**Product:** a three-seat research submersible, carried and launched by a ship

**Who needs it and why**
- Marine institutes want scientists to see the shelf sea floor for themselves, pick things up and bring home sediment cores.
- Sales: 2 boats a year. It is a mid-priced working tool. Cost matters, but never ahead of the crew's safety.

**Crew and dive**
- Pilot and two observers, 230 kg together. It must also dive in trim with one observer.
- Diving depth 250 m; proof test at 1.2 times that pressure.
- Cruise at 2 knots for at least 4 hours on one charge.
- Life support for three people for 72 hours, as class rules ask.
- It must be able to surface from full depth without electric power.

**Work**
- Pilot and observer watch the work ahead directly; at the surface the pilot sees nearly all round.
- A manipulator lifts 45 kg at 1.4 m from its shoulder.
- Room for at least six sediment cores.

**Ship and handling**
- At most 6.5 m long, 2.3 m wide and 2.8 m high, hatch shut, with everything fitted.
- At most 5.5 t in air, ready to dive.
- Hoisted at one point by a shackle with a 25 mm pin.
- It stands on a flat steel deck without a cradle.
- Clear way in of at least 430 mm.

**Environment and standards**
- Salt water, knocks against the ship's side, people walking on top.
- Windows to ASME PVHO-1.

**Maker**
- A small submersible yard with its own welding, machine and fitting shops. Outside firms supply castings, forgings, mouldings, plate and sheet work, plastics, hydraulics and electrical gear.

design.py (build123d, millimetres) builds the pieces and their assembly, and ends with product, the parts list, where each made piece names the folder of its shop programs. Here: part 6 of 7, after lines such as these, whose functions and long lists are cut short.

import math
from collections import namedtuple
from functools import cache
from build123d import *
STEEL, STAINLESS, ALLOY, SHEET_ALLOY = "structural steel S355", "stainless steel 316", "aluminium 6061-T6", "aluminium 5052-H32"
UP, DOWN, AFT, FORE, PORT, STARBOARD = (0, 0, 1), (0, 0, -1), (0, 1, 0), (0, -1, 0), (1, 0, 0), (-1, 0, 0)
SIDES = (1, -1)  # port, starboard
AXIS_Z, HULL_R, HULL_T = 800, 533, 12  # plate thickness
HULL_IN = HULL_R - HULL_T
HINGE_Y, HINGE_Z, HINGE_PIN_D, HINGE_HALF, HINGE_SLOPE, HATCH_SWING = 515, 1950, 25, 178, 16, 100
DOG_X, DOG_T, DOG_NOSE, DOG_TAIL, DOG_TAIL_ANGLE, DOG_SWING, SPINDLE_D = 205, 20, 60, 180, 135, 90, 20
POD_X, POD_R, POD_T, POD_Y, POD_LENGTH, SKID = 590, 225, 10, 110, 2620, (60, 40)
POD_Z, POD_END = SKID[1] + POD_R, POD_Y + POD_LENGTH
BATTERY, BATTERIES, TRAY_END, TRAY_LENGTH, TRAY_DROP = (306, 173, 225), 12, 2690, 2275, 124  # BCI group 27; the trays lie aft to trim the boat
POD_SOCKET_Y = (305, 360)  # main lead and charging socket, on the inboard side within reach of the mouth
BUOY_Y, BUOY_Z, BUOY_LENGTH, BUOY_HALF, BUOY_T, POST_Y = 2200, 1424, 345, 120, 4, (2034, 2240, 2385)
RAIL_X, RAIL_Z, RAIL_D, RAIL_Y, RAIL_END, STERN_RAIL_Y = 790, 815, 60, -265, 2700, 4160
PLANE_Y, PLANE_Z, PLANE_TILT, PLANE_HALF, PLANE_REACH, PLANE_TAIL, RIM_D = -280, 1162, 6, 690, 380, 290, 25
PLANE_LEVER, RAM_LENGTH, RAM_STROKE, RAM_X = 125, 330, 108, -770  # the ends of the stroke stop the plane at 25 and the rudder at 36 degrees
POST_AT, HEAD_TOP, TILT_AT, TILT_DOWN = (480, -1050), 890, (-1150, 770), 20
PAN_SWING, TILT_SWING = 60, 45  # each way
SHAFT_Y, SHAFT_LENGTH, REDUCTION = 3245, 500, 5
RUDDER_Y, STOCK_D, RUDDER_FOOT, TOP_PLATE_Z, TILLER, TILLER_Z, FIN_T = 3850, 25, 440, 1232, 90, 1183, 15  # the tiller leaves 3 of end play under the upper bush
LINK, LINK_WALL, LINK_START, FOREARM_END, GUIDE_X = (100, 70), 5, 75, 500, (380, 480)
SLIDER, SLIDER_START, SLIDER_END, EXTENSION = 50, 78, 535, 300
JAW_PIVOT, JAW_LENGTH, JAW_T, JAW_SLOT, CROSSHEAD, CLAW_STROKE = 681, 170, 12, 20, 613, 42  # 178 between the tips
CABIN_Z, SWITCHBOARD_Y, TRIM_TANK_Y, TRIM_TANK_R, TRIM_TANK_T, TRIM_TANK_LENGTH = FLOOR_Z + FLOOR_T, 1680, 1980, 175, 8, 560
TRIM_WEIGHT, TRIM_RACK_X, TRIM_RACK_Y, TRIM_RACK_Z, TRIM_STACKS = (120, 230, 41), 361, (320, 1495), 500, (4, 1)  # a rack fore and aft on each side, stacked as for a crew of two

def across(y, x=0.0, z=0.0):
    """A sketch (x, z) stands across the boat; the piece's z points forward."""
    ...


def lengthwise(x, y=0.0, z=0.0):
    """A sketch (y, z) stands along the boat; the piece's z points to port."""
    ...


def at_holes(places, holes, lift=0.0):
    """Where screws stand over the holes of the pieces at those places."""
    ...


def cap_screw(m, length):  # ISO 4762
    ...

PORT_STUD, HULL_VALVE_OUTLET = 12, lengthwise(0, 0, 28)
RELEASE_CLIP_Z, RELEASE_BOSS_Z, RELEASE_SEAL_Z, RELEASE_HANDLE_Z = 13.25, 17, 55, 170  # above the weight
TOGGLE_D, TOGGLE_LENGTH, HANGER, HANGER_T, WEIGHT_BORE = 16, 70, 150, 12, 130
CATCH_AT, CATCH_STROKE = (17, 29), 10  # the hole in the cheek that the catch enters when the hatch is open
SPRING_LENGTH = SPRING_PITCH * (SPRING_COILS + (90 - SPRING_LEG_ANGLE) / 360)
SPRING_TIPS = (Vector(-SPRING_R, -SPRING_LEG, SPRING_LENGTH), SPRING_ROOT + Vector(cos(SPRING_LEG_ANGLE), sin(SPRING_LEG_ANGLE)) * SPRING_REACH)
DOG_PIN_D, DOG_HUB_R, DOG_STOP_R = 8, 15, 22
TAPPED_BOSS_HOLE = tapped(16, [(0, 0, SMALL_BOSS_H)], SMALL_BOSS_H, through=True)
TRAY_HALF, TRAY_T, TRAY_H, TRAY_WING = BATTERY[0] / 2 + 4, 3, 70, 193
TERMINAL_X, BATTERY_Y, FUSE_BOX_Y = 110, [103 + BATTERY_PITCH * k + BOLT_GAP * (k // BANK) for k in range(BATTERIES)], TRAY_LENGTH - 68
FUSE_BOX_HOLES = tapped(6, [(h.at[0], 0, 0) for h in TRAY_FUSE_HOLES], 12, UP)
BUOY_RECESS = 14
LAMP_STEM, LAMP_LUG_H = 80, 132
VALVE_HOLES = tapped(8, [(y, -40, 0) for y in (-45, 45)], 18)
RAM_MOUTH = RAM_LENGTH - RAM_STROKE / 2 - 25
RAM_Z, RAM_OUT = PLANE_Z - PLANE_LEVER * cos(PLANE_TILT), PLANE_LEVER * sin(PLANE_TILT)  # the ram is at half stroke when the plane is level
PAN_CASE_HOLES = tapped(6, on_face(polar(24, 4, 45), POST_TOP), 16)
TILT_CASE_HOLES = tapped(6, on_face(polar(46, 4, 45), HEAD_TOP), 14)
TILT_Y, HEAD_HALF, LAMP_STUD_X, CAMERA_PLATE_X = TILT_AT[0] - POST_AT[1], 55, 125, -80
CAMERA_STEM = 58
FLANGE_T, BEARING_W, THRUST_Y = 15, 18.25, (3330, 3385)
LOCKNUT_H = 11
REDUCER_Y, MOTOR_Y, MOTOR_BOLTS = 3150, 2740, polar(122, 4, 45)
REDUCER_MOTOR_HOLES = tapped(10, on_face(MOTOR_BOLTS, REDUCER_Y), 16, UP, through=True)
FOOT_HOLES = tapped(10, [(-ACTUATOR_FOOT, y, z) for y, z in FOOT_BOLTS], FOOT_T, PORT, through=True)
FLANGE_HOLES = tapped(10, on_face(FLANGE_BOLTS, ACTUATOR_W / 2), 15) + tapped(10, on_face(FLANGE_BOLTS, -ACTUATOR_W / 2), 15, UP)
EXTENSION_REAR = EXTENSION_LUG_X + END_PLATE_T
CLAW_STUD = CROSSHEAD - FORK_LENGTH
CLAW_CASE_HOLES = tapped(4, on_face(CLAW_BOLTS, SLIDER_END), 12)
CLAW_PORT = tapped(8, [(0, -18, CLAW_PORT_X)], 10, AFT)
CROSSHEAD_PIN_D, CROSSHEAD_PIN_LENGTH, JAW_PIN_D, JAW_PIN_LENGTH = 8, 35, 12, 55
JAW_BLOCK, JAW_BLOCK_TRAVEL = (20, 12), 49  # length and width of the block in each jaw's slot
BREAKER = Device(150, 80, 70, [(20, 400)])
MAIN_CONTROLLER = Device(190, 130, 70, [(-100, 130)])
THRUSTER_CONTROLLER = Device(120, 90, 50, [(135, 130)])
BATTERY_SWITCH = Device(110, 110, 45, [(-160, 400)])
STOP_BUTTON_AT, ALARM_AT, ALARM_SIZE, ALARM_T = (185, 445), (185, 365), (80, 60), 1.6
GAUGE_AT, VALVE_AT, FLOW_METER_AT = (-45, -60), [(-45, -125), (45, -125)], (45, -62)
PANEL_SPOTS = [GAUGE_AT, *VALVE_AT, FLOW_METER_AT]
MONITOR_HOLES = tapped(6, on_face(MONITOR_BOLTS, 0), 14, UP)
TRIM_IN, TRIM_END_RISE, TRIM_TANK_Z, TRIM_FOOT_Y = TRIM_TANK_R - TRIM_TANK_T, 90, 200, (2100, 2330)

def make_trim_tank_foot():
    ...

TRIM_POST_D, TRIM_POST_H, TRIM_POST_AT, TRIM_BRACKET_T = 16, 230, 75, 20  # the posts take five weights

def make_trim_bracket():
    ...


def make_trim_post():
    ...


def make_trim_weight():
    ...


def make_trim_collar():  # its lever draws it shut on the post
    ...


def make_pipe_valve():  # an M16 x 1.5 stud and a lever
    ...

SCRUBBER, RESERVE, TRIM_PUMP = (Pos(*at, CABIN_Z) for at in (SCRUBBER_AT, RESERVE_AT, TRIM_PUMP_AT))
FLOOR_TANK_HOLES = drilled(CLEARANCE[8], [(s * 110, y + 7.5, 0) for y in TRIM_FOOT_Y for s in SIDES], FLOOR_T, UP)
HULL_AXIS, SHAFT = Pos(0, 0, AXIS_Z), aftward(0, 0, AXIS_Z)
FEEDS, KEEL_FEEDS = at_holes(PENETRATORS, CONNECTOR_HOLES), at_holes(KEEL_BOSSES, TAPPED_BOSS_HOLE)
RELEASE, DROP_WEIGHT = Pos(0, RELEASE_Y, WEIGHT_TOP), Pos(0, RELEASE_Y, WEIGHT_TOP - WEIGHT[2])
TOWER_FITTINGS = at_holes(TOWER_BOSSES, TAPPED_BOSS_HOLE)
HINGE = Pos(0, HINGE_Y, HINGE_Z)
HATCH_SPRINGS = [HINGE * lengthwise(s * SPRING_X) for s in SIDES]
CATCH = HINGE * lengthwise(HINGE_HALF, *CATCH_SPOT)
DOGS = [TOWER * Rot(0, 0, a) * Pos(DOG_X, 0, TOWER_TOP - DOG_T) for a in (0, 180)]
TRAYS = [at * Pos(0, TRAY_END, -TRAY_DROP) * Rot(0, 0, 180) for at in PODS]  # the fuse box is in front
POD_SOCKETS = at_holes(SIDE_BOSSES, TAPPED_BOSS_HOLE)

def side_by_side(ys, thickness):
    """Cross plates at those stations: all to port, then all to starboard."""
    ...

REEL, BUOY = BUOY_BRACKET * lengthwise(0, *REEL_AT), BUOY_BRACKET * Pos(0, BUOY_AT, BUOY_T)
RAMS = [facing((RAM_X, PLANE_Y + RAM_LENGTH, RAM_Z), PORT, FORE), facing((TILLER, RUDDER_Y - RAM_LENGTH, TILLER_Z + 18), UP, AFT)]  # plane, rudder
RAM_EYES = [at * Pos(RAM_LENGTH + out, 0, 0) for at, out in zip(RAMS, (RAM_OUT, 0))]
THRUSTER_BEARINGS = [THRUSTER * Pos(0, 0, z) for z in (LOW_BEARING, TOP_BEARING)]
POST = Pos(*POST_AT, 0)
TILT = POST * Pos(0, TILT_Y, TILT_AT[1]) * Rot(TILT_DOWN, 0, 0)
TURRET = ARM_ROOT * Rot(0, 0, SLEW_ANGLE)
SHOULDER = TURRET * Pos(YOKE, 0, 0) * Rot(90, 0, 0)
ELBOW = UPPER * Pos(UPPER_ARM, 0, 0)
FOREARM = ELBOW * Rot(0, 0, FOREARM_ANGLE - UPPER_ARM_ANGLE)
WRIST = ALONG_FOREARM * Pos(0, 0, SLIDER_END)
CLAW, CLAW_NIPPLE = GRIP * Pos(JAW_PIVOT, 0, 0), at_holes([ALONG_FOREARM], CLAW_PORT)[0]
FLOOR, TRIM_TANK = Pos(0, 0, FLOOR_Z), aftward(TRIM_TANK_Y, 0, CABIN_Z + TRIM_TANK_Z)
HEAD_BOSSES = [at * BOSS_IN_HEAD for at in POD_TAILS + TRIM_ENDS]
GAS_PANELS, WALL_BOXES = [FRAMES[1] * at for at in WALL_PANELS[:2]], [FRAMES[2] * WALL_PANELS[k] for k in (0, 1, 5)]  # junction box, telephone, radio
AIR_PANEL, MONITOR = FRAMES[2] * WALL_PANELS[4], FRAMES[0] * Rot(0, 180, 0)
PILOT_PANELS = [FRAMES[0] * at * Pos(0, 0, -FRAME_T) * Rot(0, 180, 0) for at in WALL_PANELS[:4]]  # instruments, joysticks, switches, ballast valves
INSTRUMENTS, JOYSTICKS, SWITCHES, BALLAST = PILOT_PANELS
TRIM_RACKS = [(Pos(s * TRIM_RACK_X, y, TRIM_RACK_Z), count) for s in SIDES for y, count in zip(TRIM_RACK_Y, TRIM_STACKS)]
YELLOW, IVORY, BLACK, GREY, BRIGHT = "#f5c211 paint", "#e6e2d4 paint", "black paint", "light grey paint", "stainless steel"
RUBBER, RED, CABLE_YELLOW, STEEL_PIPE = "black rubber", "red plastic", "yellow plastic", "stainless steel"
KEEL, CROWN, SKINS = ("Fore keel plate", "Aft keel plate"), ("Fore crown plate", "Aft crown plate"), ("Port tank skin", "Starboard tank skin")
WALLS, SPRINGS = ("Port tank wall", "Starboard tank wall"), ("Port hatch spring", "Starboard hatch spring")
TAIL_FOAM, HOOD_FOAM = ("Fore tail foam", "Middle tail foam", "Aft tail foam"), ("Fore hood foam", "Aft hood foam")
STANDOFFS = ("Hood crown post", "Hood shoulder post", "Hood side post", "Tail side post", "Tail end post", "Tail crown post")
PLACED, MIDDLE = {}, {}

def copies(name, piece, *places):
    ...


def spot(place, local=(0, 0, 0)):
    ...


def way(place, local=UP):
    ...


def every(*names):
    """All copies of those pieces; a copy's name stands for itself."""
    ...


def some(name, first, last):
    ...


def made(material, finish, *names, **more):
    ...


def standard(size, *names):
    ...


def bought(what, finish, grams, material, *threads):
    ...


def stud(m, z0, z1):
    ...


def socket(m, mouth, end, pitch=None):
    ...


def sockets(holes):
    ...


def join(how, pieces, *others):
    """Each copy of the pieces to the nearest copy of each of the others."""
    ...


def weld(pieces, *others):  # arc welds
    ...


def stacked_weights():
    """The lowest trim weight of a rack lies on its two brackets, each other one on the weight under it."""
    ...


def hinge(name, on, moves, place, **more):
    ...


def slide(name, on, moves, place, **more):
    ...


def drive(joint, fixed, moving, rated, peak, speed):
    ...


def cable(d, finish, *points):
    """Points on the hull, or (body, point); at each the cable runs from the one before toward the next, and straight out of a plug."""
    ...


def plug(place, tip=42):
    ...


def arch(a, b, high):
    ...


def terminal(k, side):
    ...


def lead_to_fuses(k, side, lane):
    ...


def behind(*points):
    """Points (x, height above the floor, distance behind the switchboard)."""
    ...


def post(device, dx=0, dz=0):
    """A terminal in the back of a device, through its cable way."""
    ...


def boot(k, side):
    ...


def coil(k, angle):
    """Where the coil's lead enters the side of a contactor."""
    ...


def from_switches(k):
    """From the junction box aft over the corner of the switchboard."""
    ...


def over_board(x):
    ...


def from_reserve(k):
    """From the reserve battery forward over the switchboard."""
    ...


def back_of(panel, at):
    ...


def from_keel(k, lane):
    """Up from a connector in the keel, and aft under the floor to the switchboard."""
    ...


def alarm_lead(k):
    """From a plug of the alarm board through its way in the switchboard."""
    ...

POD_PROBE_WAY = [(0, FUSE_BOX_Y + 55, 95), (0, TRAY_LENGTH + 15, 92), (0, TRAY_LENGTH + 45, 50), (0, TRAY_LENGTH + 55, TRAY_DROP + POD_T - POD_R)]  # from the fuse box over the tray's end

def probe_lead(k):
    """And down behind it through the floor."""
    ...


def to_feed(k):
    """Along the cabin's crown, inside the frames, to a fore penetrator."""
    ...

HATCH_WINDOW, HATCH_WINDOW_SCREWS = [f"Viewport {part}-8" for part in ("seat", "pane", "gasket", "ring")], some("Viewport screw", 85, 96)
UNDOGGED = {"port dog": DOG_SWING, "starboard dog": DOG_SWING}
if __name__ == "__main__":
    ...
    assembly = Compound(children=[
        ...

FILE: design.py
        *copies("Trim tank foot", make_trim_tank_foot(), *[across(y + 15, 0, CABIN_Z) for y in TRIM_FOOT_Y]),  # Trim tank foot
        *copies("Trim tank screw", cap_screw(8, 25), *at_holes([FLOOR], FLOOR_TANK_HOLES)),  # Trim tank screw
        *copies("Trim valve", make_pipe_valve(), *at_holes(HEAD_BOSSES[2:], TAPPED_BOSS_HOLE)),  # Trim valve

        *copies("Trim bracket", make_trim_bracket(), *side_by_side([y + s * TRIM_POST_AT - TRIM_BRACKET_T / 2 for y in TRIM_RACK_Y for s in SIDES], TRIM_BRACKET_T)),  # Trim bracket
        *copies("Trim post", make_trim_post(), *[at * Pos(0, s * TRIM_POST_AT, 0) for at, _ in TRIM_RACKS for s in SIDES]),  # Trim post
        *copies("Trim weight", make_trim_weight(), *[at * Pos(0, 0, k * TRIM_WEIGHT[2]) for at, count in TRIM_RACKS for k in range(count)]),  # Trim weight
        *copies("Trim collar", make_trim_collar(), *[at * Pos(0, s * TRIM_POST_AT, count * TRIM_WEIGHT[2]) for at, count in TRIM_RACKS for s in SIDES]),  # Trim collar
    ])

    product = {
        "name": "Perry PC-8B research submersible",
        "yearly": 2,
        "balances": True,
        "pieces": {
            **made(STEEL, YELLOW, *KEEL, *CROWN, "Seat course", "Tail cone", "Tower shell", "Tower collar", "Dome seat", inside=IVORY),
            **made(STEEL, IVORY, "Ring frame", "Floor bearer", "Keg eye", "Trim bracket", "Trim post"),
            **made(STEEL, YELLOW, *STANDOFFS, "Tray guide", "Vent pad", "Strut foot"),
            **made(STEEL, YELLOW, "Penetrator boss", "Lift eye", "Weight chock", "Viewport seat",
                   "Hatch seat", "Hatch ring", "Hatch dish", "Pod shell", "Pod ring", "Cap ring", "Tail ring", "Cross bar", "Pod nose", "Pod tail", "Cradle", "Tray runner", "Tray stop", "Anode pad", "Deck post", "Stern boss", "Stern vane", "Upper fin",
                   "Skeg", "Propeller ring", "Top plate", "Rudder boss", "Rudder blade", "Tiller", "Rudder ram lug", "Nose boss", "Tapped boss", "Side boss", "Fairing stay", "Stay pad"),
            **made(STEEL, BLACK, "Drop weight", "Skid", "Bottle saddle", "Oxygen saddle", "Rail brace", "Outrigger", "Side rail", "Stern rail", "Aft strut", "Fore strut", "Stern strut", "Side beam", "Guard sleeve", "Upper guard", "Lower guard", "Guard spacer", "Guard cap", "Guard eye", "Guard pad",
                   "Rail cap", "Lamp lug", "Valve bracket", "Pillow pad", "Plane ram lug", "Thruster lug", "Head brace", "Arm base"),
            **made(STEEL, GREY, "Battery tray", "Tray end", "Tray handle", "Trim tank shell", "Trim tank end", "Trim tank foot"),
            **made(STAINLESS, BRIGHT, "Penetrator plate", "Hull boss", "Release boss", "Release shaft", "Release handle", "Weight guide", "Viewport ring", "Hinge cheek", "Hinge plate", "Hinge pin", "Hinge washer", "Hatch stop bar", "Hatch handle", "Dog post", "Dog gland", "Hinge collar", "Reel axle",
                   "Aerial bracket", "Fore band", "Aft band", "Band plate", "Rack pole", "Core tray", "Core holder", "Plane rim", "Plane frame", "Plane stub", "Plane collar", "Plane lever", "Thruster shaft",
                   "Bearing housing", "Seal housing", "Propeller shaft", "Propeller hub", "Propeller blade", "Rudder stock", "Slider tube", "Wrist plate", "Crosshead", "Jaw", "Claw cheek"),
            **made(STAINLESS, YELLOW, "Hinge lug"),
            **made("phosphor bronze", "bronze", "Hatch dog", "Dog spindle", "Weight hanger", "Jaw block", "Jaw pin"),
            **made("stainless spring steel 301", BRIGHT, *SPRINGS),
            **made(SHEET_ALLOY, YELLOW, *SKINS, *WALLS, "Tank bulkhead", "Fairing tab", "Buoy bracket"),
            **made(SHEET_ALLOY, GREY, "Floor", "Floor lid", "Floor ledge", "Pilot stool", "Switchboard"),
            **made(ALLOY, "aluminium", "Buoy reel", "Battery bar"),
            **made(ALLOY, BLACK, "Dome ring", "Thruster fin", "Thruster barrel", "Thruster cap", "Thruster nose", "Thruster duct", "Duct stay", "Lamp arm", "Camera plate", "Yoke cheek", "Link cheek", "Link end plate",
                   "Upper arm tube", "Forearm tube", "Extension lug"),
            **made(SHEET_ALLOY, "green paint", "Oxygen panel", folder="gas_panel"),
            **made(SHEET_ALLOY, "red paint", "Breathing panel", folder="gas_panel"),
            **made(SHEET_ALLOY, BLACK, "Pilot panel", "Air panel", folder="gas_panel"),
            **made("ASA", "#f5c211 plastic", "Hood", "Tail fairing"),
            **made("acrylic", "clear", "Dome", "Viewport pane", "Plane sheet", "Core tube", "Core cap"),
            **made("acetal (POM)", "black plastic", "Pillow block", "Stern bush", "Rudder bush", "Release bush", "Slide guide", "Jaw spacer", "Side panel", "Spring arbor"),
            **made("acetal (POM)", "#f07a3c plastic", "Reel flange"),
            **made("rubber CR", "black rubber", "Viewport gasket", "Tread", "Short tread", "Fore tread", "Stern tread", "Weight pad"),
            **made("foam", "dark blue foam", "Stool cushion"),
            **made("foam", "black foam", "Keel foam", "Bay foam", "Deck foam", *TAIL_FOAM, *HOOD_FOAM),  # rigid closed-cell PVC of 250 kg/m3, rated for 300 m
            **made("foam", "black foam", "Tank foam", folder="deck_foam"),
            **made("FR4", "green", "Alarm board"),
            # Screws are A4-80; those in tapped holes go in with thread-locking compound, which also parts the metals
            **standard("ISO4762 M3x16", "Board screw"),
            **standard("ISO4762 M4x20", "Claw screw"),
            **standard("ISO4762 M5x10", "Device screw"),
            **standard("ISO4762 M5x20", "Thruster cap screw", "Thruster nose screw"),
            **standard("ISO4762 M6x12", "Cabin screw", "Fuse box screw"),
            **standard("ISO4762 M6x16", "Wall screw"),
            **standard("ISO4762 M6x20", "Viewport screw", "Fairing screw", "Pan case screw", "Pan flange screw", "Plane screw", "Guide screw", "Floor screw", "Hinge plate screw"),
            "Post screw": {"bought": "ISO4762 M6x20", "material": STAINLESS, "finish": YELLOW},
            **standard("ISO4762 M6x25", "Monitor screw"),
            **standard("ISO4762 M8x20", "Hinge screw", "Buoy bracket screw", "Valve screw", "Camera screw"),
            **standard("ISO4762 M8x25", "Rack screw", "Top plate screw", "Trim tank screw"),
            **standard("ISO4762 M8x30", "Penetrator screw"),
            **standard("ISO4762 M8x35", "Pillow screw"),
            **standard("ISO4762 M10x25", "Lamp screw", "Thruster bolt", "Camera plate screw", "Cheek screw"),
            **standard("ISO4762 M10x30", "Reducer screw", "Motor screw", "Actuator base screw", "Actuator foot screw"),
            **standard("ISO4762 M10x40", "Dome screw"),
            **standard("ISO4762 M10x50", "Stern screw"),
            **standard("ISO4762 M10x60", "Guard screw", "Cross bar screw"),
            **standard("ISO4762 M10x110", "Weight screw"),
            **standard("ISO4026 M6x20", "Bush screw"),
            **standard("ISO4017 M8x75", "Sleeve bolt"),
            **standard("ROD M8x250", "Battery stud"),
            **standard("ISO4017 M10x30", "Tank bolt"),
            **standard("ISO4017 M12x240", "Draw bolt"),
            **standard("ISO7040 M8", "Sleeve nut", "Battery nut"),
            **standard("ISO7040 M10", "Tank nut", "Extension nut", "Lamp arm nut"),
            **standard("ISO7040 M12", "Thruster nut"),
            **standard("ISO7040 M24", "Propeller nut"),
            **standard("ISO4035 M12", "Panel nut", "Latch nut"),
            **standard("ISO4035 M16x1.5", "Vent nut"),
            **standard("ISO7089 M24", "Propeller washer"),
            **standard(f"ISO2338 {CROSSHEAD_PIN_D}x{CROSSHEAD_PIN_LENGTH}", "Crosshead pin"),
            **{name: bought(f"grooved pin ISO 8740 {d} x {length}", BRIGHT, round(0.0062 * d * d * length), STAINLESS)
               for name, d, length in (("Drive pin", 5, 36), ("Release toggle", TOGGLE_D, TOGGLE_LENGTH), ("Dog pin", DOG_PIN_D, 36), ("Dog stop", DOG_PIN_D, 50))},
            "Pillow washer": bought("large washer ISO 7093 8.4 x 24 x 2", BRIGHT, 6, STAINLESS),
            "Plane washer": bought("thick washer DIN 7349 6.4 x 17 x 3", BRIGHT, 5, STAINLESS),
            "Release clip": {**bought("circlip DIN 471 30 x 1.5", BRIGHT, 3, "stainless spring steel 301"), "flexible": True},
            **{name: {"bought": "BEARING 6203"} for name in ("Bearing inner ring", "Bearing outer ring")},
            **{name: {"bought": f"ORING {size}", "material": "rubber NBR"} for name, size in [("Dome seal", "905x8"), ("Penetrator seal", "85x3"), ("Release seal", "25x3"), ("Hatch seal", "542x5"), ("Spindle seal", "16x2.5"), ("Pod seal", "435x5"),
                                                                                              ("Thruster O-ring", "116x3"), ("Bearing housing seal", "95x3"), ("Seal housing seal", "71x3")]},
            "Ram pin": bought("shoulder screw ISO 7379 12 x 16, M10", BRIGHT, 28, STAINLESS, stud(10, -16, -26)),
            **{name: bought("keyed wet-mate bulkhead connector M16 x 1.5 with its seal, 300 V 60 A, 600 bar", "black rubber", 150, "brass C360", stud(16, 0, -42)) for name in ("Hull connector", "Tower connector", "Pod connector", "Thruster connector")},
            "Charging socket": bought("keyed wet-mate bulkhead socket M16 x 1.5 with its seal and a blanking plug, 300 V 60 A, 600 bar", "black rubber", 150, "brass C360", stud(16, 0, -42)),
            "Cabin relief valve": bought("relief valve M16 x 1.5 with seal and a shut-off stem, opens outward at 0.03 bar, holds 40 bar from outside", BRIGHT, 420, STAINLESS, stud(16, 0, -25)),
            "Equalising valve": bought("hand vent valve M16 x 1.5 with seal, worked from either side, 40 bar", BRIGHT, 420, STAINLESS, stud(16, 0, -25)),
            "Catch case": bought("indexing plunger M16 x 1.5 with a rest position, pin 8 x 10", BRIGHT, 35, STAINLESS, stud(16, 0, -12)),
            "Catch pin": bought("indexing plunger M16 x 1.5 with a rest position, pin 8 x 10", "black plastic", 25, STAINLESS),
            "Aerial": bought("pressure-proof VHF whip aerial, M8", "black plastic", 280, "PA6-GF30", stud(8, 0, -8)),
            "Hull union": bought("male stud union M16 x 1.5 to ISO 8434-1 with its seal, 400 bar, cleaned for oxygen", BRIGHT, 80, STAINLESS, stud(16, 0, -PORT_STUD)),
            "Hull valve": bought("angle ball valve with lever, adjustable stud M16 x 1.5 and tube nut, 400 bar, cleaned for oxygen", BRIGHT, 420, STAINLESS, stud(16, 0, -PORT_STUD)),
            "Tank union": bought("bulkhead union M16 x 1.5 with its seal, for 10 mm hose", BRIGHT, 120, STAINLESS, stud(16, 0, -42)),
            "Draw bolt seal": bought("bonded sealing washer M12", BRIGHT, 5, STAINLESS),
            "Fairing washer": bought("rubber washer 6 x 18 x 2", "black rubber", 1, "rubber EPDM"),
            "Post washer": bought("bonded sealing washer 6 x 25 x 2, rubber under a stainless dish", YELLOW, 4, "rubber EPDM"),
            "Bearing spring": {**bought("nested wave spring for a 40 mm bearing, free 5 high, 320 N at 3", BRIGHT, 2.4, "stainless spring steel 301"), "flexible": True},
            "Board spacer": bought("nylon spacer 3.2 x 6 x 8", "white plastic", 0.2, "PA6"),
            "Transducer": bought("underwater telephone transducer 27 kHz", "#76838f paint", 900, STAINLESS, stud(8, 0, -8)),
            "Battery": bought("sealed lead-acid battery 12 V 90 Ah, BCI group 27", "dark grey plastic", 28000, "PP"),
            "Fuse box": bought("fuse box with 60 A and 20 A fuses in both poles, and a leak probe", "grey plastic", 2500, "PC", *sockets(FUSE_BOX_HOLES)),
            "Anode": bought("zinc button anode 64 mm, M8", "zinc", 280, "zinc", stud(8, 0, -9)),
            "Relief valve": bought("relief valve M16 x 1.5 with seal, opens outward at 0.1 bar", BRIGHT, 90, STAINLESS, stud(16, 0, -20)),
            "Catalyst": bought("hydrogen recombiner cartridge, M8", BRIGHT, 180, STAINLESS, stud(8, 0, -12)),
            "Air bottle": bought("air cylinder 42 l 200 bar with valve", BLACK, 58000, "alloy steel 42CrMo4"),
            "Bottle strap": bought("T-bolt band clamp 229 mm", BRIGHT, 480, STAINLESS),
            "Oxygen strap": bought("T-bolt band clamp 171 mm", BRIGHT, 370, STAINLESS),
            "Pod clamp": bought("T-bolt band clamp 464 mm", BRIGHT, 520, STAINLESS),
            "Guard clamp": bought("T-bolt band clamp 50 mm", BRIGHT, 80, STAINLESS),
            "Vent valve": bought("pilot-operated vent valve, M16 x 1.5 foot", BRIGHT, 900, STAINLESS, stud(16, 0, -18)),
            "Aft vent valve": bought("pilot-operated vent valve for mounting inside a tank, M16 x 1.5 neck", BRIGHT, 800, STAINLESS, stud(16, 0, 14)),
            "Strobe": bought("xenon recovery strobe with its own cells", "#e8e4da paint", 600, ALLOY, stud(8, 0, -14)),
            "Marker buoy": bought("syntactic foam marker buoy 220 mm with an M6 insert", "#f0a020 plastic", 2600, "HDPE", socket(6, (0, 0, BUOY_RECESS), (0, 0, BUOY_RECESS + 14))),
            "Buoy latch": bought("underwater release latch 24 V 10 W with its link, M12", BRIGHT, 180, STAINLESS, stud(12, -BUOY_T, 9)),
            "Buoy link": bought("underwater release latch 24 V 10 W with its link, M12", BRIGHT, 10, STAINLESS, stud(6, BUOY_RECESS, BUOY_RECESS + 10)),
            "Buoy line": bought("braided HMPE line 2 mm, 330 m", "#f07a3c plastic", 800, "cord"),
            "White float": bought("trawl float 170 mm with one lug, 400 m, white", "#d9d4cc plastic", 900, "ABS"),
            "Blue float": bought("trawl float 170 mm with one lug, 400 m, blue", "#27505f plastic", 900, "ABS"),
            "Panel lashing": bought("polyester cord 8 mm, 0.6 m", "#e9e2d0 plastic", 26, "cord"),
            "Float lashing": bought("polyester cord 8 mm, 0.3 m", "#e9e2d0 plastic", 13, "cord"),
            **{name: bought("polyester cord 5 mm, 0.2 m", "#e9e2d0 plastic", 4, "cord") for name in ("Guard tie", "Rail tie")},
            "Keg lashing": bought("polyester cord 5 mm, 0.6 m", "#e9e2d0 plastic", 10, "cord"),
            "Core valve": bought("push-in check valve cartridge DN 15 with its seal, opens at 0.02 bar", "white plastic", 3, "acetal (POM)"),
            "Lamp": bought("underwater lamp 120 V 250 W", BLACK, 2400, ALLOY, socket(10, (LAMP_STEM, 0, 0), (LAMP_STEM - 22, 0, 0))),
            "Lamp glass": bought("underwater lamp 120 V 250 W", "clear", 300, "glass"),
            "Camera": bought("underwater video camera 24 V 6 W", BLACK, 1800, ALLOY, socket(8, (CAMERA_STEM, 0, 0), (CAMERA_STEM - 18, 0, 0))),
            "Camera port": bought("underwater video camera 24 V 6 W", "clear", 60, "glass"),
            "Valve block": bought("stack of eight hydraulic solenoid valves 24 V 20 W, with reducers for 70 and 50 bar and a depth compensator", BRIGHT, 6500, STAINLESS, *sockets(VALVE_HOLES)),
            "Ram barrel": bought("hydraulic cylinder 25 x 14 x 108, 70 bar, with a position sensor", BLACK, 1300, STAINLESS),
            "Ram rod": bought("hydraulic cylinder 25 x 14 x 108, 70 bar, with a position sensor", "chrome", 350, STAINLESS),
            "Thruster stator": bought("frameless brushless motor 120 V 1 kW 1200 rpm", "copper", 3700, "electrical steel M270-35A"),
            "Thruster rotor": bought("frameless brushless motor 120 V 1 kW 1200 rpm", "dark grey paint", 2100, "electrical steel M270-35A"),
            "Thruster seal": bought("mechanical shaft seal 17 x 30 x 10, 40 bar", "black rubber", 20, "rubber FKM"),
            "Thruster propeller": bought("three-blade propeller 250 x 150, pin drive", "black plastic", 380, "PA6-GF30"),
            "Pan case": bought("underwater pan actuator 24 V 20 N m, stall-proof, with end stops", BLACK, 1700, ALLOY, *sockets(PAN_CASE_HOLES)),
            "Pan output": bought("underwater pan actuator 24 V 20 N m, stall-proof, with end stops", BLACK, 500, ALLOY),
            "Tilt case": bought("underwater tilt actuator 24 V 40 N m, stall-proof, with end stops", BLACK, 9000, ALLOY, *sockets(TILT_CASE_HOLES)),
            "Tilt shaft": bought("underwater tilt actuator 24 V 40 N m, stall-proof, with end stops", BRIGHT, 1800, STAINLESS, stud(10, LAMP_STUD_X, LAMP_STUD_X + 19), socket(10, (0, 0, CAMERA_PLATE_X), (0, 0, CAMERA_PLATE_X + 22))),
            "Face seal": bought("mechanical face seal 40 x 58 x 30, 40 bar", "black rubber", 180, "rubber FKM"),
            "Backup seal": bought("high-pressure lip seal 40 x 50 x 10, 40 bar", "black rubber", 20, "rubber FKM"),
            "Thrust cup": bought("taper roller bearing 30207", "steel", 110, "bearing steel 100Cr6"),
            "Thrust cone": bought("taper roller bearing 30207", "steel", 220, "bearing steel 100Cr6"),
            "Shaft locknut": bought("self-locking bearing nut GUK M35 x 1.5", "steel", 65, "steel C45", socket(35, (0, 0, 0), (0, 0, LOCKNUT_H), 1.5)),
            "Shaft key": bought("parallel key DIN 6885 A 8 x 7 x 40", BRIGHT, 17, STAINLESS),
            "Reducer case": bought("planetary reducer 5 to 1, 200 N m", GREY, 19000, "cast iron", *sockets(REDUCER_MOTOR_HOLES)),
            "Reducer sun": bought("planetary reducer 5 to 1, 200 N m", "steel", 1500, "case-hardening steel 16MnCr5"),
            "Reducer carrier": bought("planetary reducer 5 to 1, 200 N m", "steel", 1100, "case-hardening steel 16MnCr5"),
            "Motor stator": bought("DC motor 120 V 5.6 kW 2400 rpm", "#39566b paint", 52000, "cast iron"),
            "Motor rotor": bought("DC motor 120 V 5.6 kW 2400 rpm", "steel", 24000, "electrical steel M270-35A"),
            "Actuator case": bought("hydraulic vane actuator, 100 degrees, 1070 N m at 210 bar, with load-holding valves", BLACK, 5200, ALLOY, *sockets(FOOT_HOLES)),
            "Actuator shaft": bought("hydraulic vane actuator, 100 degrees, 1070 N m at 210 bar, with load-holding valves", BRIGHT, 3100, STAINLESS, *sockets(FLANGE_HOLES)),
            "Extension barrel": bought("hydraulic cylinder 25 x 14 x 300, 70 bar", BLACK, 1700, STAINLESS, stud(10, EXTENSION_REAR, EXTENSION_REAR - 28)),
            "Extension rod": bought("hydraulic cylinder 25 x 14 x 300, 70 bar", "chrome", 520, STAINLESS, stud(10, SLIDER_END, SLIDER_END + 22)),
            "Claw cylinder": bought("single-acting hydraulic cylinder 25 x 12 x 42, 50 bar, extended by its spring", BRIGHT, 850, STAINLESS, *sockets(CLAW_CASE_HOLES + CLAW_PORT)),
            "Claw nipple": bought("long hose nipple M8 with its seal, 100 bar", BRIGHT, 20, STAINLESS, stud(8, 0, -8)),
            "Claw rod": bought("single-acting hydraulic cylinder 25 x 12 x 42, 50 bar, extended by its spring", "chrome", 140, STAINLESS, stud(8, CLAW_STUD, CLAW_STUD + 12)),
            "Contactor": bought("DC changeover contactor 200 V 150 A, coil 24 V, with terminal boots", "black plastic", 450, "PA6-GF30"),
            "Breaker": bought("bank of four DC circuit breakers 250 V: 80, 25, 20 and 10 A", "light grey plastic", 1100, "PA6-GF30"),
            "Main controller": bought("DC motor controller 120 V 150 A", "aluminium", 2800, ALLOY),
            "Thruster controller": bought("brushless motor controller 120 V 20 A", "aluminium", 700, ALLOY),
            "Battery switch": bought("battery isolator 150 V 300 A", "red plastic", 600, "PC"),
            "Stop button": bought("mushroom stop button 24 V 6 A", "red plastic", 45, "PC", stud(12, 0, -12)),
            "Gauge": bought("pressure gauge 60 mm, 0 to 250 bar, panel stud", BRIGHT, 160, STAINLESS, stud(12, 0, -12)),
            "Gas valve": bought("needle valve 6 mm, 250 bar, panel stud", BRIGHT, 120, STAINLESS, stud(12, 0, -12)),
            "Depth gauge": bought("depth gauge 60 mm, 0 to 300 m, panel stud", BRIGHT, 160, STAINLESS, stud(12, 0, -12)),
            "Compass": bought("solid-state gyro compass 60 mm with its sensor inside, 24 V, panel stud", "black plastic", 120, "PC", stud(12, 0, -12)),
            "Battery meter": bought("battery meter 60 mm, volts and amperes, panel stud", "black plastic", 110, "PC", stud(12, 0, -12)),
            "Insulation monitor": bought("insulation monitor 60 mm for 120 V DC, panel stud", "black plastic", 110, "PC", stud(12, 0, -12)),
            "Rotary switch": bought("rotary switch 24 V 10 A, panel stud", "black plastic", 40, "PC", stud(12, 0, -12)),
            "Barometer": bought("cabin pressure gauge 60 mm, 0.7 to 1.3 bar, panel stud", BRIGHT, 160, STAINLESS, stud(12, 0, -12)),
            "Oxygen meter": bought("oxygen meter 60 mm with its sensor, 15 to 25 %, 24 V, panel stud", "black plastic", 130, "PC", stud(12, 0, -12)),
            "Carbon dioxide meter": bought("carbon dioxide meter 60 mm with its sensor, 0 to 3 %, 24 V, panel stud", "black plastic", 130, "PC", stud(12, 0, -12)),
            "Flood valve": bought("ball valve 8 mm, 100 bar, panel stud", BRIGHT, 120, STAINLESS, stud(12, 0, -12)),
            "Breathing regulator": bought("breathing regulator 200 to 9 bar for three masks, panel stud", "chrome", 480, "brass C360", stud(12, 0, -12)),
            "Soda lime keg": bought("keg of soda lime, 8.5 kg", "white plastic", 9000, "HDPE"),
            "Joystick": bought("three-axis joystick 24 V, spring centred, panel stud", "black rubber", 140, "PA6-GF30", stud(12, 0, -12)),
            "Telephone": bought("underwater telephone 27 kHz, 24 V 20 W", "#39566b paint", 2400, ALLOY),
            "Radio": bought("marine VHF radio 24 V 25 W", "black plastic", 1400, ALLOY),
            "Monitor": bought("video monitor 24 V 10 W, with readouts for rudder and plane", "black plastic", 900, "PC", *sockets(MONITOR_HOLES)),
            "Reserve battery": bought("sealed lead-acid battery 24 V 40 Ah in a case, with charger, blocking diode and 10 A fuse", "dark grey plastic", 27000, "PP"),
            "Trim pump": bought("reversible sea-water pump 120 V 0.4 kW with its relay, 5 l/min at 30 bar", "#39566b paint", 9000, STAINLESS),
            "Junction box": bought("junction box with 40 terminals and six 24 V fuses", "grey plastic", 1200, "PC"),
            "Flow meter": bought("oxygen flow meter 0 to 3 l/min with regulator, panel stud", "clear", 90, "acrylic", stud(12, 0, -12)),
            "Oxygen bottle": bought("oxygen cylinder 15 l 200 bar with twin-outlet valve and excess-flow check", "#5aa0b4 paint", 22500, "alloy steel 42CrMo4"),
            "Scrubber": bought("carbon dioxide scrubber with fan 24 V 10 W", BRIGHT, 7000, STAINLESS),
            "Power pack": bought("subsea hydraulic power pack 120 V 1.1 kW, 210 bar, oil-filled, with its depth compensator", BLACK, 30000, ALLOY),
            "Trim weight": bought("lead ballast block 12.5 kg, plastic-coated, with two holes", "dark grey plastic", 12500, "lead"),
            "Trim collar": bought("quick-release shaft clamp 16 with cam lever", BRIGHT, 110, STAINLESS),
            "Trim valve": bought("ball valve 10 mm, 100 bar, M16 x 1.5", BRIGHT, 260, STAINLESS, stud(16, 0, -20)),
        },
        "bodies": {
            "hull": [],
            "hatch": every("Hatch ring", "Hatch dish", "Hinge cheek", "Hinge plate", "Hinge plate screw", "Hatch handle", "Dog post", "Dog gland", "Dog stop", "Spindle seal", "Transducer", "Aerial", "Aerial bracket",
                           *HATCH_WINDOW, *HATCH_WINDOW_SCREWS),
            "port dog": ["Hatch dog-1", "Dog spindle-1", "Dog pin-1"],
            "starboard dog": ["Hatch dog-2", "Dog spindle-2", "Dog pin-2"],
            "catch": ["Catch pin-1"],
            "release": every("Release shaft", "Release handle", "Release toggle", "Release clip"),
            "drop weight": every("Drop weight", "Weight hanger", "Weight screw"),
            "reel": every("Buoy reel", "Reel flange", "Buoy line"),
            "buoy": every("Marker buoy", "Buoy link"),
            "propeller": every("Propeller shaft", "Thrust cone", "Shaft locknut", "Shaft key", "Propeller hub", "Propeller blade", "Propeller washer", "Propeller nut", "Reducer carrier"),
            "motor rotor": every("Motor rotor", "Reducer sun"),
            "rudder": every("Rudder stock", "Rudder blade", "Tiller", "Ram pin-4"),
            "rudder ram": ["Ram barrel-2"],
            "rudder rod": ["Ram rod-2"],
            "plane": every("Plane rim", "Plane frame", "Plane sheet", "Plane washer", "Plane screw", "Plane stub", "Plane collar", "Plane lever", "Ram pin-2"),
            "plane ram": ["Ram barrel-1"],
            "plane rod": ["Ram rod-1"],
            "thruster": every("Thruster shaft", "Thruster rotor", "Bearing inner ring", "Drive pin", "Thruster propeller", "Thruster nut"),
            "camera head": every("Pan output", "Pan flange screw", "Tilt case"),
            "cameras": every("Tilt shaft", "Lamp arm", "Lamp arm nut", "Lamp-3", "Lamp glass-3", "Lamp screw-3", "Camera plate", "Camera plate screw", "Camera", "Camera port", "Camera screw"),
            "turret": every("Actuator shaft-1", "Yoke cheek", "Link end plate-1", "Actuator case-2", *some("Cheek screw", 1, 8), *some("Actuator foot screw", 1, 4)),
            "upper arm": every("Actuator shaft-2", "Upper arm tube", "Link end plate-2", "Actuator case-3", *some("Link cheek", 1, 2), *some("Cheek screw", 9, 16), *some("Actuator foot screw", 5, 8)),
            "forearm": every("Actuator shaft-3", "Forearm tube", "Slide guide", "Guide screw", "Extension lug", "Extension barrel", "Extension nut-1", *some("Link cheek", 3, 4), *some("Cheek screw", 17, 24)),
            "slider": every("Slider tube", "Wrist plate", "Extension rod", "Extension nut-2", "Claw cylinder", "Claw screw", "Claw nipple", "Claw cheek", "Jaw spacer", "Jaw pin"),
            "crosshead": every("Claw rod", "Crosshead", "Crosshead pin"),
            "upper jaw": ["Jaw-1"],
            "lower jaw": ["Jaw-2"],
            "upper block": ["Jaw block-1"],
            "lower block": ["Jaw block-2"],
        },
        "joins": [
            *weld("Fore keel plate", "Aft keel plate", "Fore crown plate"), *weld("Aft crown plate", "Aft keel plate", "Fore crown plate"),
            *weld("Ring frame", KEEL, CROWN), *weld("Tail cone", "Aft keel plate", "Aft crown plate", "Stern boss"), *weld("Seat course", "Fore keel plate", "Fore crown plate", "Dome seat"), *weld("Seat course-1", "Seat course-2"),
            *weld("Floor bearer", "Seat course-1", "Seat course-2"), *weld(("Penetrator boss", *some("Hull boss", 1, 4)), "Fore crown plate"), *weld(some("Hull boss", 5, 8), "Aft crown plate"), *weld(some("Tapped boss", 8, 9), "Fore keel plate"),
            *weld(("Hood crown post-1", "Hood shoulder post-1"), "Seat course-1"), *weld("Hood shoulder post-2", "Seat course-2"), *weld("Hood side post", "Dome seat"), *weld(STANDOFFS[3:], "Tail cone"),
            *weld("Release boss", "Aft keel plate"), *weld(("Lift eye", "Deck post", "Fairing stay"), "Aft crown plate"), *weld("Stay pad", "Fairing stay"), *weld("Weight chock", "Aft keel plate"), *weld("Weight guide", KEEL),
            *weld("Tower collar", "Fore crown plate"), *weld((*some("Viewport seat", 1, 7), *some("Tapped boss", 5, 7), "Tower collar", "Hatch seat", "Vent pad"), "Tower shell"), *weld("Hinge lug", "Hatch seat", "Hatch stop bar"),
            *weld(("Hatch dish", "Hinge cheek", "Dog post", "Dog gland"), "Hatch ring"), *weld(("Viewport seat-8", "Hatch handle", "Dog gland"), "Hatch dish"), *weld("Aerial bracket", "Hinge plate"),
            *weld(("Pod ring", "Tail ring", "Fore band", "Aft band", "Skid", "Tray runner", "Tray guide", "Anode pad", "Side boss", "Strut foot", "Rail brace"), "Pod shell"), *weld("Band plate", ("Fore band", "Aft band")),
            *weld("Pod nose", "Cap ring"), *weld("Pod tail", "Tail ring"), *weld("Nose boss", "Pod nose"),
            *weld(some("Tapped boss", 1, 4), ("Pod tail", "Trim tank end")), *weld("Cradle", (KEEL, "Seat course"), ("Fore band", "Aft band")), *weld("Bottle saddle", KEEL, "Bottle strap"),
            *weld("Oxygen saddle", "Tail cone", "Oxygen strap"), *weld("Trim bracket", KEEL), *weld("Trim post", "Trim bracket"), *weld("Keg eye", ("Aft keel plate", "Aft crown plate")), *weld("Floor ledge", "Floor"),
            *weld("Tray stop", some("Tray runner", 1, 4)[::2], some("Tray runner", 1, 4)[1::2]), *weld("Tray end", "Battery tray"), *weld("Tray handle", "Tray end"),
            *weld((*WALLS, "Tank bulkhead"), SKINS), *weld("Tank bulkhead", WALLS), *weld("Fairing tab", "Tank bulkhead"),
            *weld("Outrigger", CROWN, "Side rail"), *weld("Side rail", "Stern rail"), *weld(("Aft strut", "Fore strut"), "Side rail", "Side beam"), *weld("Stern strut", "Strut foot", "Stern rail"), *weld("Rail brace", "Side rail"),
            *weld("Guard sleeve", "Side beam", "Upper guard"), *weld(("Thruster lug", "Head brace", "Guard eye-1"), "Upper guard"), *weld(some("Guard eye", 2, 3), "Pillow pad"), *weld(("Pillow pad", "Valve bracket", "Plane ram lug"), "Side beam"),
            *weld(("Rail cap", "Arm base"), "Side rail"), *weld("Lamp lug-2", "Fore strut"), *weld("Guard pad", "Fore band"), *weld(("Lamp lug-1", "Guard cap", "Guard spacer"), "Lower guard"), *weld("Rack pole", "Core tray", "Core holder"),
            *weld(("Plane frame", "Plane stub"), "Plane rim"), *weld(("Plane lever", "Plane collar"), "Plane stub"), *weld("Thruster fin", "Thruster barrel"), *weld("Duct stay", "Thruster nose", "Thruster duct"),
            *weld(("Stern vane", "Upper fin", "Skeg"), "Tail cone", "Propeller ring"), *weld("Rudder ram lug", "Upper fin"), *weld("Rudder boss-1", "Skeg"), *weld("Rudder boss-2", "Top plate"),
            *weld(("Rudder blade", "Tiller"), "Rudder stock"), *weld("Propeller blade", "Propeller hub"),
            *weld("Yoke cheek", "Link end plate-1"), *weld(("Link cheek-1", "Link cheek-2", "Link end plate-2"), "Upper arm tube"), *weld(("Link cheek-3", "Link cheek-4", "Extension lug"), "Forearm tube"),
            *weld(("Slider tube", "Claw cheek"), "Wrist plate"), *weld(("Trim tank end", "Trim tank foot"), "Trim tank shell"),
            *weld("Release handle", "Release shaft"), *join("press", "Release toggle", "Release shaft"), *join("press", "Dog pin", "Hatch dog", "Dog spindle"), *join("press", "Dog stop", "Dog post"), *join("press", "Reel flange", "Buoy reel"),
            *join("press", ("Stern bush", "Face seal", "Backup seal"), "Seal housing"), *join("press", "Rudder bush", "Rudder boss"),
            *join("press", "Thrust cup", "Bearing housing"), *join("press", "Bearing inner ring", "Thruster shaft"), *join("press", "Release bush", "Release boss"),
            *join("press", "Thruster seal", "Thruster nose"), *join("press", "Drive pin", "Thruster shaft"),
            *join("press", "Motor rotor", "Reducer sun"),  # the reducer's clamping hub grips the motor shaft
            *join("press", "Crosshead pin", "Crosshead"), *join("press", "Jaw pin", "Claw cheek-1", "Claw cheek-2"),
            *join("glue", "Thruster stator", "Thruster barrel"), *join("glue", "Thruster rotor", "Thruster shaft"), *join("glue", ("Tread", "Short tread", "Fore tread", "Deck foam"), SKINS), *join("glue", "Stool cushion", "Pilot stool"),
            *join("glue", (*some("Tank foam", 1, 2), *some("Tank foam", 7, 8)), SKINS), *join("glue", some("Tank foam", 3, 4), some("Tank foam", 1, 2), some("Tank foam", 5, 6)), *join("glue", some("Tank foam", 9, 10), some("Tank foam", 7, 8)),
            *join("glue", "Bay foam", "Keel foam-9", "Keel foam-10"), *join("glue", HOOD_FOAM, "Fore crown plate"), *join("glue", "Stern tread", "Top plate"), *join("glue", "Keel foam", KEEL), *join("glue", TAIL_FOAM, "Aft crown plate"),
            *join("glue", "Weight pad", "Weight chock"), *join("glue", "Core cap", "Core tube"), *join("press", "Core valve", "Core cap"), *join("clamp", "Trim collar", "Trim post"),
            *join("rests", "Battery", "Battery tray"), *stacked_weights(),
            *join("clamp", some("Pod clamp", 1, 2), "Cap ring", "Pod ring"), *join("clamp", some("Pod clamp", 3, 4), "Tail ring"), *join("clamp", "Guard clamp", "Lower guard"),
            *join("snap", "Release clip", "Release shaft"), *join("clamp", "Oxygen strap", "Oxygen bottle"), *join("rests", "Floor ledge", "Floor lid"), *join("tie", "Keg lashing", "Keg eye", "Soda lime keg"),
            *join("clamp", some("Bottle strap", 1, 4), "Air bottle"), *join("clamp", some("Bottle strap", 5, 6), "Power pack"), *join("rests", "Tray runner", "Battery tray"), *join("rests", "Core tube", "Core tray"),
            *join("linked", "Buoy line", "Buoy reel"), *join("rests", "Hatch seal", "Hatch seat"),
            *join("tie", some("Guard tie", 1, 2), "Upper guard"), *join("tie", some("Guard tie", 3, 7), "Lower guard"), *join("tie", "Rail tie", "Side rail"),
            *join("tie", "Panel lashing", "Side rail", "Side panel"), *[pair for cord in every("Float lashing") for pair in join("tie", cord, "Side rail" if MIDDLE[cord].Y < RAIL_END else "Stern rail", ("White float", "Blue float"))],
        ],
        "joints": [
            hinge("propeller", "hull", "propeller", SHAFT * Pos(0, 0, THRUST_Y[1])),
            hinge("motor rotor", "hull", "motor rotor", SHAFT * Pos(0, 0, REDUCER_Y - 15)),
            hinge("rudder", "hull", "rudder", Pos(0, RUDDER_Y, AXIS_Z), range=[-35, 35]),
            hinge("rudder ram", "hull", "rudder ram", RAMS[1], range=[-6, 6]),
            slide("rudder rod", "rudder ram", "rudder rod", RAMS[1] * lengthwise(RAM_MOUTH), range=[-RAM_STROKE / 2, RAM_STROKE / 2]),
            hinge("plane", "hull", "plane", lengthwise(0, PLANE_Y, PLANE_Z), range=[PLANE_TILT - 25, PLANE_TILT + 25]),
            hinge("plane ram", "hull", "plane ram", RAMS[0], range=[-6, 6]),
            slide("plane rod", "plane ram", "plane rod", RAMS[0] * lengthwise(RAM_MOUTH), range=[-RAM_STROKE / 2 - RAM_OUT, RAM_STROKE / 2 - RAM_OUT]),
            hinge("thruster", "hull", "thruster", THRUSTER_BEARINGS[1]),
            hinge("hatch", "hull", "hatch", HINGE * lengthwise(0), range=[0, HATCH_SWING], after=UNDOGGED),
            *[hinge(name, "hatch", name, at, range=[0, DOG_SWING], holds_by=[f"Spindle seal-{k}", f"Dog spindle-{k}"]) for k, (name, at) in enumerate(zip(UNDOGGED, DOGS), 1)],
            slide("catch", "hull", "catch", CATCH * Rot(180, 0, 0), range=[0, CATCH_STROKE], after={**UNDOGGED, "hatch": HATCH_SWING}, holds_by=["Catch case-1", "Catch pin-1"]),
            hinge("release", "hull", "release", RELEASE * Pos(0, 0, RELEASE_SEAL_Z), holds_by=["Release seal-1", "Release shaft-1"]),  # and more by the weight and the pads on its collar and toggle: 25 N m
            slide("drop weight", "hull", "drop weight", RELEASE * Rot(180, 0, 0), range=[0, 60], comes_out=True, after={"release": 90}, holds_by=["Release toggle-1", "Weight hanger-1"]),  # it hangs on the toggle, and falls once that is turned
            hinge("reel", "hull", "reel", REEL, holds_by="load"),
            slide("buoy", "hull", "buoy", BUOY, range=[0, 40], comes_out=True, holds_by=["Buoy latch-1", "Buoy link-1"]),
            hinge("pan", "hull", "camera head", POST * Pos(0, 0, HEAD_TOP + 50), range=[-PAN_SWING, PAN_SWING]),
            hinge("tilt", "camera head", "cameras", TILT * lengthwise(0), range=[-TILT_SWING, TILT_SWING]),
            hinge("arm slew", "hull", "turret", TURRET, range=[-90, 9]),  # the arm is lifted over the lower guard before it slews
            hinge("arm lift", "turret", "upper arm", SHOULDER, range=[-5, 90]),
            hinge("arm elbow", "upper arm", "forearm", ELBOW, range=[-40, 50]),
            slide("arm extension", "forearm", "slider", FOREARM * lengthwise(GUIDE_X[1]), range=[0, EXTENSION]),
            slide("claw", "slider", "crosshead", WRIST, range=[0, CLAW_STROKE]),
            hinge("upper jaw", "slider", "upper jaw", CLAW, range=[0, 35]),
            hinge("lower jaw", "slider", "lower jaw", CLAW * Rot(180, 0, 0), range=[0, 35]),
            *[slide(f"{name} block", f"{name} jaw", f"{name} block", at * lengthwise(0, 0, JAW_T / 2), range=[0, JAW_BLOCK_TRAVEL]) for name, at in zip(("upper", "lower"), PLACED["Jaw block"])],
        ],
        "stops": [{"joint": "hatch", "at": 0, "between": ["Hatch ring-1", "Hatch seat-1"]}, {"joint": "hatch", "at": HATCH_SWING, "between": ["Hinge plate-1", "Hatch stop bar-1"]},
                  *[{"joint": name, "at": at, "between": [f"Hatch dog-{k}", f"Dog stop-{k}"]} for k, name in enumerate(UNDOGGED, 1) for at in (0, DOG_SWING)],
                  *[{"joint": "catch", "at": at, "between": ["Catch pin-1", "Catch case-1"]} for at in (0, CATCH_STROKE)],
                  *[{"joint": "pan", "at": s * PAN_SWING, "between": ["Pan output-1", "Pan case-1"]} for s in SIDES],
                  *[{"joint": "tilt", "at": s * TILT_SWING, "between": ["Tilt shaft-1", "Tilt case-1"]} for s in SIDES],
                  {"joint": "drop weight", "at": 0, "between": ["Drop weight-1", "Weight pad-1"]}, {"joint": "buoy", "at": 0, "between": ["Marker buoy-1", "Buoy bracket-1"]}],
        "loops": [
            *[{"between": [f"{name} rod", name], "at": spot(at), "axis": way(at)} for name, at in zip(("plane", "rudder"), RAM_EYES)],
            *[{"between": [name, "crosshead"], "at": spot(at, (0, 0, JAW_T / 2)), "axis": way(CLAW)} for name, at in zip(("upper block", "lower block"), PLACED["Jaw block"])],
        ],
        "couples": [{"follows": "motor rotor", "drive": "propeller", "ratio": REDUCTION, "between": ["Reducer sun-1", "Reducer carrier-1"], "unit": True}],

        "springs": [{"copy": f"{name}-1", "from": ["hull", spot(at, (*tuple(SPRING_TIPS[0])[:2], s * SPRING_LENGTH))], "to": ["hatch", spot(at, SPRING_TIPS[1])]} for name, s, at in zip(SPRINGS, SIDES, HATCH_SPRINGS)],
        "drives": [
            drive("propeller", "Motor stator-1", "Motor rotor-1", 105, 160, 2880),
            drive("thruster", "Thruster stator-1", "Thruster rotor-1", 8, 14, 7000),
            drive("rudder", "Ram barrel-2", "Ram rod-2", 170, 210, 12),
            drive("plane", "Ram barrel-1", "Ram rod-1", 250, 290, 10),
            drive("pan", "Pan case-1", "Pan output-1", 20, 30, 20),
            drive("tilt", "Tilt case-1", "Tilt shaft-1", 40, 60, 20),
            *[drive(name, f"Actuator case-{k}", f"Actuator shaft-{k}", 1000, 1070, 15) for k, name in enumerate(("arm slew", "arm lift", "arm elbow"), 1)],
            drive("arm extension", "Extension barrel-1", "Extension rod-1", 2000, 2300, 50),
            drive("claw", "Claw cylinder-1", "Claw rod-1", 1600, 1700, 18),
        ],
        "tools": [{"on": "Jaw-1", "at": spot(CLAW, (JAW_LENGTH - 80, 0, 0)), "payload_kg": 45}],
        # 120 V, 100 A: ten batteries in each pod, pod fuses (60 A), pod connector, keel connector, battery switch, main contactor, and only then the breakers. They feed the main controller, which with two reversing contactors
        #   feeds the motor (55 A); the thruster controller (10 A); the fourth contactor, for the power pack (12 A); the trim pump's relay (4 A); and the sixth contactor, for the three lamps (2 A each). Each pod is charged through a socket of its own.
        # 24 V, 20 A: two batteries in each pod, by the same cables to the battery switch, which charges the reserve battery and feeds the fuses in the junction box. These feed cameras and monitor;
        #   through the fifth contactor pan, tilt and the valve block; and through both stop buttons, in series, the coils of the main and the fifth contactor. So either button cuts every drive.
        # Reserve, 24 V, 10 A, live with the battery switch open: scrubber (0.4 A, three days), telephone, radio, the alarm board with its leak probes, the air panel's meters, and through its switch the buoy's latch.
        # Four joysticks of three axes (propeller, rudder, plane; thruster, pan, tilt; slew, lift, elbow; extension, claw) and four switches (vents, lamps, power pack, trim pump) go through the junction box
        #   to the controllers, the valve block, the coils of the fourth and sixth contactor and the trim pump's relay; the main controller works the reversing contactors. The rams' position sensors answer by the valve block's cable to the monitor.
        # Oil, 210 bar, all outside the hull, with the return at the sea's pressure: power pack, valve block. Its eight valves work slew, lift and elbow; at 70 bar extension, plane, rudder and the four vent valves; at 50 bar the claw.
        # Each of the eight pipes that pass the hull is shut from inside by the hull valve in its boss.
        # Air, 200 bar: each bottle, hull valve, stop valve, gauge and breathing regulator; from there by a blow valve and a hull valve into each saddle tank. The relief valve lets excess air out of the cabin at the surface.
        # Sea: starboard hull valve, flood valve, trim pump, bottom of the trim tank, which is shut and keeps its air as a cushion; port hull valve, depth gauge.
        # Oxygen: each bottle outside, its excess-flow check, hull valve, stop valve, gauge, flow meter, cabin. The bottle under the tail cone feeds through the second outlet of the port bottle's valve.
        "cables": [
            *[cable(10, RED, *arch(spot(tray, terminal(k, (-1) ** k)), spot(tray, terminal(k + 1, (-1) ** k)), 45)) for tray in TRAYS for k in range(BATTERIES - 1) if k != 9],
            *[cable(10, RUBBER, *[spot(tray, at) for at in lead_to_fuses(k, side, lane)]) for tray in TRAYS for k, side, lane in ((0, -1, -45), (9, -1, -20), (10, -1, 5), (11, -1, 30))],
            *[cable(14, RUBBER, (s * x, TRAY_END - FUSE_BOX_Y, POD_Z - TRAY_DROP + TRAY_T + 122, *UP), (s * x, 490, 335), (s * (x - 15), y + 70, 345), (s * 470, y + 10, 280), plug(at, -42))
              for at, (x, y, s) in zip(POD_SOCKETS, [(x, y, s) for x, y in zip((POD_X + 70, POD_X - 70), POD_SOCKET_Y) for s in SIDES])],
            *[cable(14, RUBBER, plug(at), (s * 262, 305, 238), (s * 205, 303, 175), (s * 145, 300, 172), plug(feed)) for s, at, feed in zip(SIDES, POD_SOCKETS, KEEL_FEEDS)],
            *[cable(14, RUBBER, *from_keel(k, "power"), *behind((s * 105, -10, 32), *rise, (BATTERY_SWITCH.spots[0][0] + 12 * s + 15, 370, 45)), post(BATTERY_SWITCH, 12 * s, -12))
              for s, k, rise in zip(SIDES, (0, 1), ([(80, 50, 42), (-30, 130, 50), (-100, 225, 50), (-102, 310, 50)], [(-170, 90, 40), (-222, 200, 40), (-220, 310, 40)]))],
            cable(10, RED, post(BATTERY_SWITCH, -8, 15), *behind((-172, 410, 70), (-180, 360, 130), (-180, 295, 132)), boot(0, -1)),
            cable(10, RED, boot(0, 1), *behind((-140, 285, 130), (-90, 340, 115), (-20, 378, 60)), post(BREAKER, -18, -10)),
            cable(10, RED, post(BREAKER, -20, 8), *behind((-20, 400, 28), (-90, 355, 26), (-114, 300, 26), (-116, 205, 26), (-116, 160, 26)), post(MAIN_CONTROLLER, -15, 12)),
            *[cable(10, RED, post(MAIN_CONTROLLER, 14, 12 - 22 * k), *behind((-75 + 30 * k, 170 - 15 * k, 28), (x - 5, 212, 45), (x - 10, 228, 100), (x - 5, 250, 128)), boot(k + 1, -1)) for k, x in enumerate((-70, 40))],
            *[cable(12, RUBBER, boot(k, 1), (x, 1830, 780), (x / 2, 1990, 940), (x / 2, 2300, 1010), (x / 2, 2720, 1000), (x / 2, 2800, 940)) for k, x in ((1, -40), (2, 70))],
            cable(8, RUBBER, boot(3, 1), *behind((182, 300, 135), (150, 430, 130), (40, 500, 150), (-110, 570, 60), (-150, 620, -80)), *to_feed(6)),
            cable(8, RED, post(BREAKER, 0, -20), *behind((45, 355, 30), (108, 315, 30), (112, 190, 30)), post(THRUSTER_CONTROLLER, -12, 14)),
            cable(6, RED, post(BREAKER, 16, -14), *behind((55, 370, 55), (125, 320, 120), (148, 285, 125)), boot(3, -1)),
            cable(6, RUBBER, post(BREAKER, 0, -6), *behind((35, 400, 80), (190, 400, 220)), (222, 2020, 760), plug(TRIM_PUMP * Pos(0, -90, 0), 120)),
            cable(4, RED, spot(WALL_BOXES[0], (5, -140, 40)), (275, 1585, 935), (225, 1660, 945), *behind((192, 480, 25), (190, 452, 24)), (*behind((STOP_BUTTON_AT[0] + 3, STOP_BUTTON_AT[1], 7))[0], *AFT)),
            *[cable(4, RED, (*behind((STOP_BUTTON_AT[0] - 3, STOP_BUTTON_AT[1], 7))[0], *AFT), *behind(*run))  # to the coils
              for run in ([(182, 415, 22), (120, 335, 12), (-120, 325, 12), (-165, 300, 12)], [(165, 425, 22), (90, 404, 14), (35, 440, 14), (-10, 466, 12), (-44, 463, 12)])],
            cable(4, RED, *from_switches(0), *behind((150, 482, 18)), coil(5, 30)),  # the lamps' switch
            cable(4, RED, *from_switches(1), *behind((210, 440, 45), (190, 345, 30)), coil(3, 70)),  # the power pack's
            cable(4, RED, *from_switches(2), *behind((208, 430, 220)), (238, 2020, 770), plug(TRIM_PUMP * Pos(15, -90, 0), 120)),  # the trim pump's
            *[cable(4, RED, post(MAIN_CONTROLLER, 2 + 20 * k, 24 - 22 * k), *behind(*run), coil(k + 1, -110)) for k, run in enumerate(([(-88, 185, 13)], [(-55, 145, 13), (20, 190, 12)]))],  # ahead and astern
            *[cable(4, RUBBER, *probe_lead(k), *[(90, 1720, 385), (-40, 1715, 380)] * k, *from_keel(k, "probe")[::-1]) for k in (0, 1)],
            cable(4, RUBBER, *probe_lead(2), (110, 1730, 350), (20, 1740, 320), (0, 1740, AXIS_Z - HULL_IN)),  # its bare ends lie in the bilge
            *[cable(4, RUBBER, *[spot(tray, at) for at in POD_PROBE_WAY]) for tray in TRAYS],  # and these in the bottom of each pod
            cable(6, RED, post(BATTERY_SWITCH, 6, 4), *behind((-152, 408, 80), (-160, 420, 200)), (-190, 2030, 860), plug(RESERVE * Pos(22, -125, 0), 345)),
            cable(4, RUBBER, *from_reserve(0), spot(WALL_BOXES[1], (40, -140, 30))),
            cable(4, RUBBER, *from_reserve(1), (-185, 1595, 1040), spot(WALL_BOXES[2], (-20, -140, 30))),
            cable(4, RUBBER, *from_reserve(2), (-200, 1500, 930), (-180, 1200, 850), spot(SCRUBBER, (0, 0, 340))),
            cable(4, RUBBER, *from_reserve(3)[:-1], (-120, 1670, 1100), spot(AIR_PANEL, (-84, -95, 0))),
            cable(4, RED, *alarm_lead(3), *behind((215, 345, 40), (150, 480, 130)), *from_reserve(4)[1::-1]),
            *[cable(2, finish, *[spot(panel, at) for at in ((s * 84, pole - 95, 0), (s * 76, pole - 95, -25), (x + s * 8, y + pole, -35), (x, y + pole, -7))])
              for s, panel, spots in ((1, INSTRUMENTS, PANEL_SPOTS[1:]), (-1, JOYSTICKS, PANEL_SPOTS), (1, SWITCHES, PANEL_SPOTS), (-1, BALLAST, [GAUGE_AT]), (-1, AIR_PANEL, PANEL_SPOTS[1:]))
              for x, y in spots for pole, finish in ((2, RED), (-2, RUBBER))],
            cable(8, RUBBER, post(THRUSTER_CONTROLLER, 12, 14), *behind((135, 185, 42), (112, 240, 48), (115, 330, 48)), *over_board(145), *to_feed(0)),
            cable(6, RED, post(BREAKER, 19, 13), *behind((45, 418, 60), (62, 436, 122)), boot(5, -1)),
            *[cable(6, RUBBER, boot(5, 1), *behind((116 - 6 * k, 475, 120), (115 - 18 * k, 520, 75)), *over_board(110 - 25 * k)[1:], *to_feed(k)) for k in (1, 2, 4)],  # the lamps
            *[cable(6, RUBBER, boot(4, 1), *behind((-45 + 10 * k, 470, 122), (-10 + 15 * k, 535, 70), (20 + 15 * k, 575, -50)), *[(x, y, z + 10) for x, y, z in to_feed(k)[:-1]], to_feed(k)[-1]) for k in (1, 3)],  # pan and tilt; valve block
            cable(6, RED, spot(WALL_BOXES[0], (35, -140, 45)), (240, 1600, 1010), *behind((150, 590, 20), (0, 560, 130), (-75, 490, 135)), boot(4, -1)),
            cable(6, RUBBER, spot(WALL_BOXES[1], (-40, -140, 60)), (-240, 1530, 990), *to_feed(5)),
            cable(6, RUBBER, spot(WALL_BOXES[2], (20, -140, 60)), (-150, 1530, 1085), *to_feed(7)),
            cable(8, RED, post(BATTERY_SWITCH, 14, 18), *behind((-142, 430, 35), (-115, 500, 45), (60, 510, 35), (170, 525, -15)), spot(WALL_BOXES[0], (20, -140, 20))),
            *[cable(6, RUBBER, spot(WALL_BOXES[0], (-40 - 15 * k, -140, 25)), (285 + 10 * k, 1610, 890), (264, 1668, 790 - 10 * k), *behind((240, 262 - 14 * k, 13), (200 + 7 * k, 175, 13), (178 + 10 * k, 110 - 25 * k, 20), *far), post(device, 10, -18))
              for k, (device, far) in enumerate(((THRUSTER_CONTROLLER, []), (MAIN_CONTROLLER, [(-50, 80, 15)])))],
            cable(4, RUBBER, back_of(AIR_PANEL, FLOW_METER_AT), (70, 1655, 1190), (110, 1630, 1110), (100, 1560, 1120), (0, 1300, 1215), (-55, 1130, 1215), (-60, 1090, 1330), (-62, 1085, 1510), plug(TOWER_FITTINGS[2], -42)),
            cable(4, RUBBER, plug(TOWER_FITTINGS[2]), (-100, 1295, 1510), (-65, 1450, 1420), (-60, 1780, 1442), (-120, 2100, 1432), (-135, 2300, 1418), (-90, 2415, 1410), spot(BUOY, (-18, 0, -18))),
            *[cable(6, RUBBER, spot(MONITOR, (-90, 360 + 30 * j, 20)), (150, 490 - 15 * j, 1150 + 25 * j), (260, 390 - 15 * j, 1125 + 15 * j), (335, 310, 1100), plug(FEEDS[k], -42)) for j, k in enumerate((1, 3))],
            cable(6, RUBBER, spot(WALL_BOXES[0], (50, -40, 75)), (350, 1400, 1060), (315, 1250, 1105), (340, 800, 1090), (335, 580, 1080), spot(PILOT_PANELS[0], (84, -95, 5))),
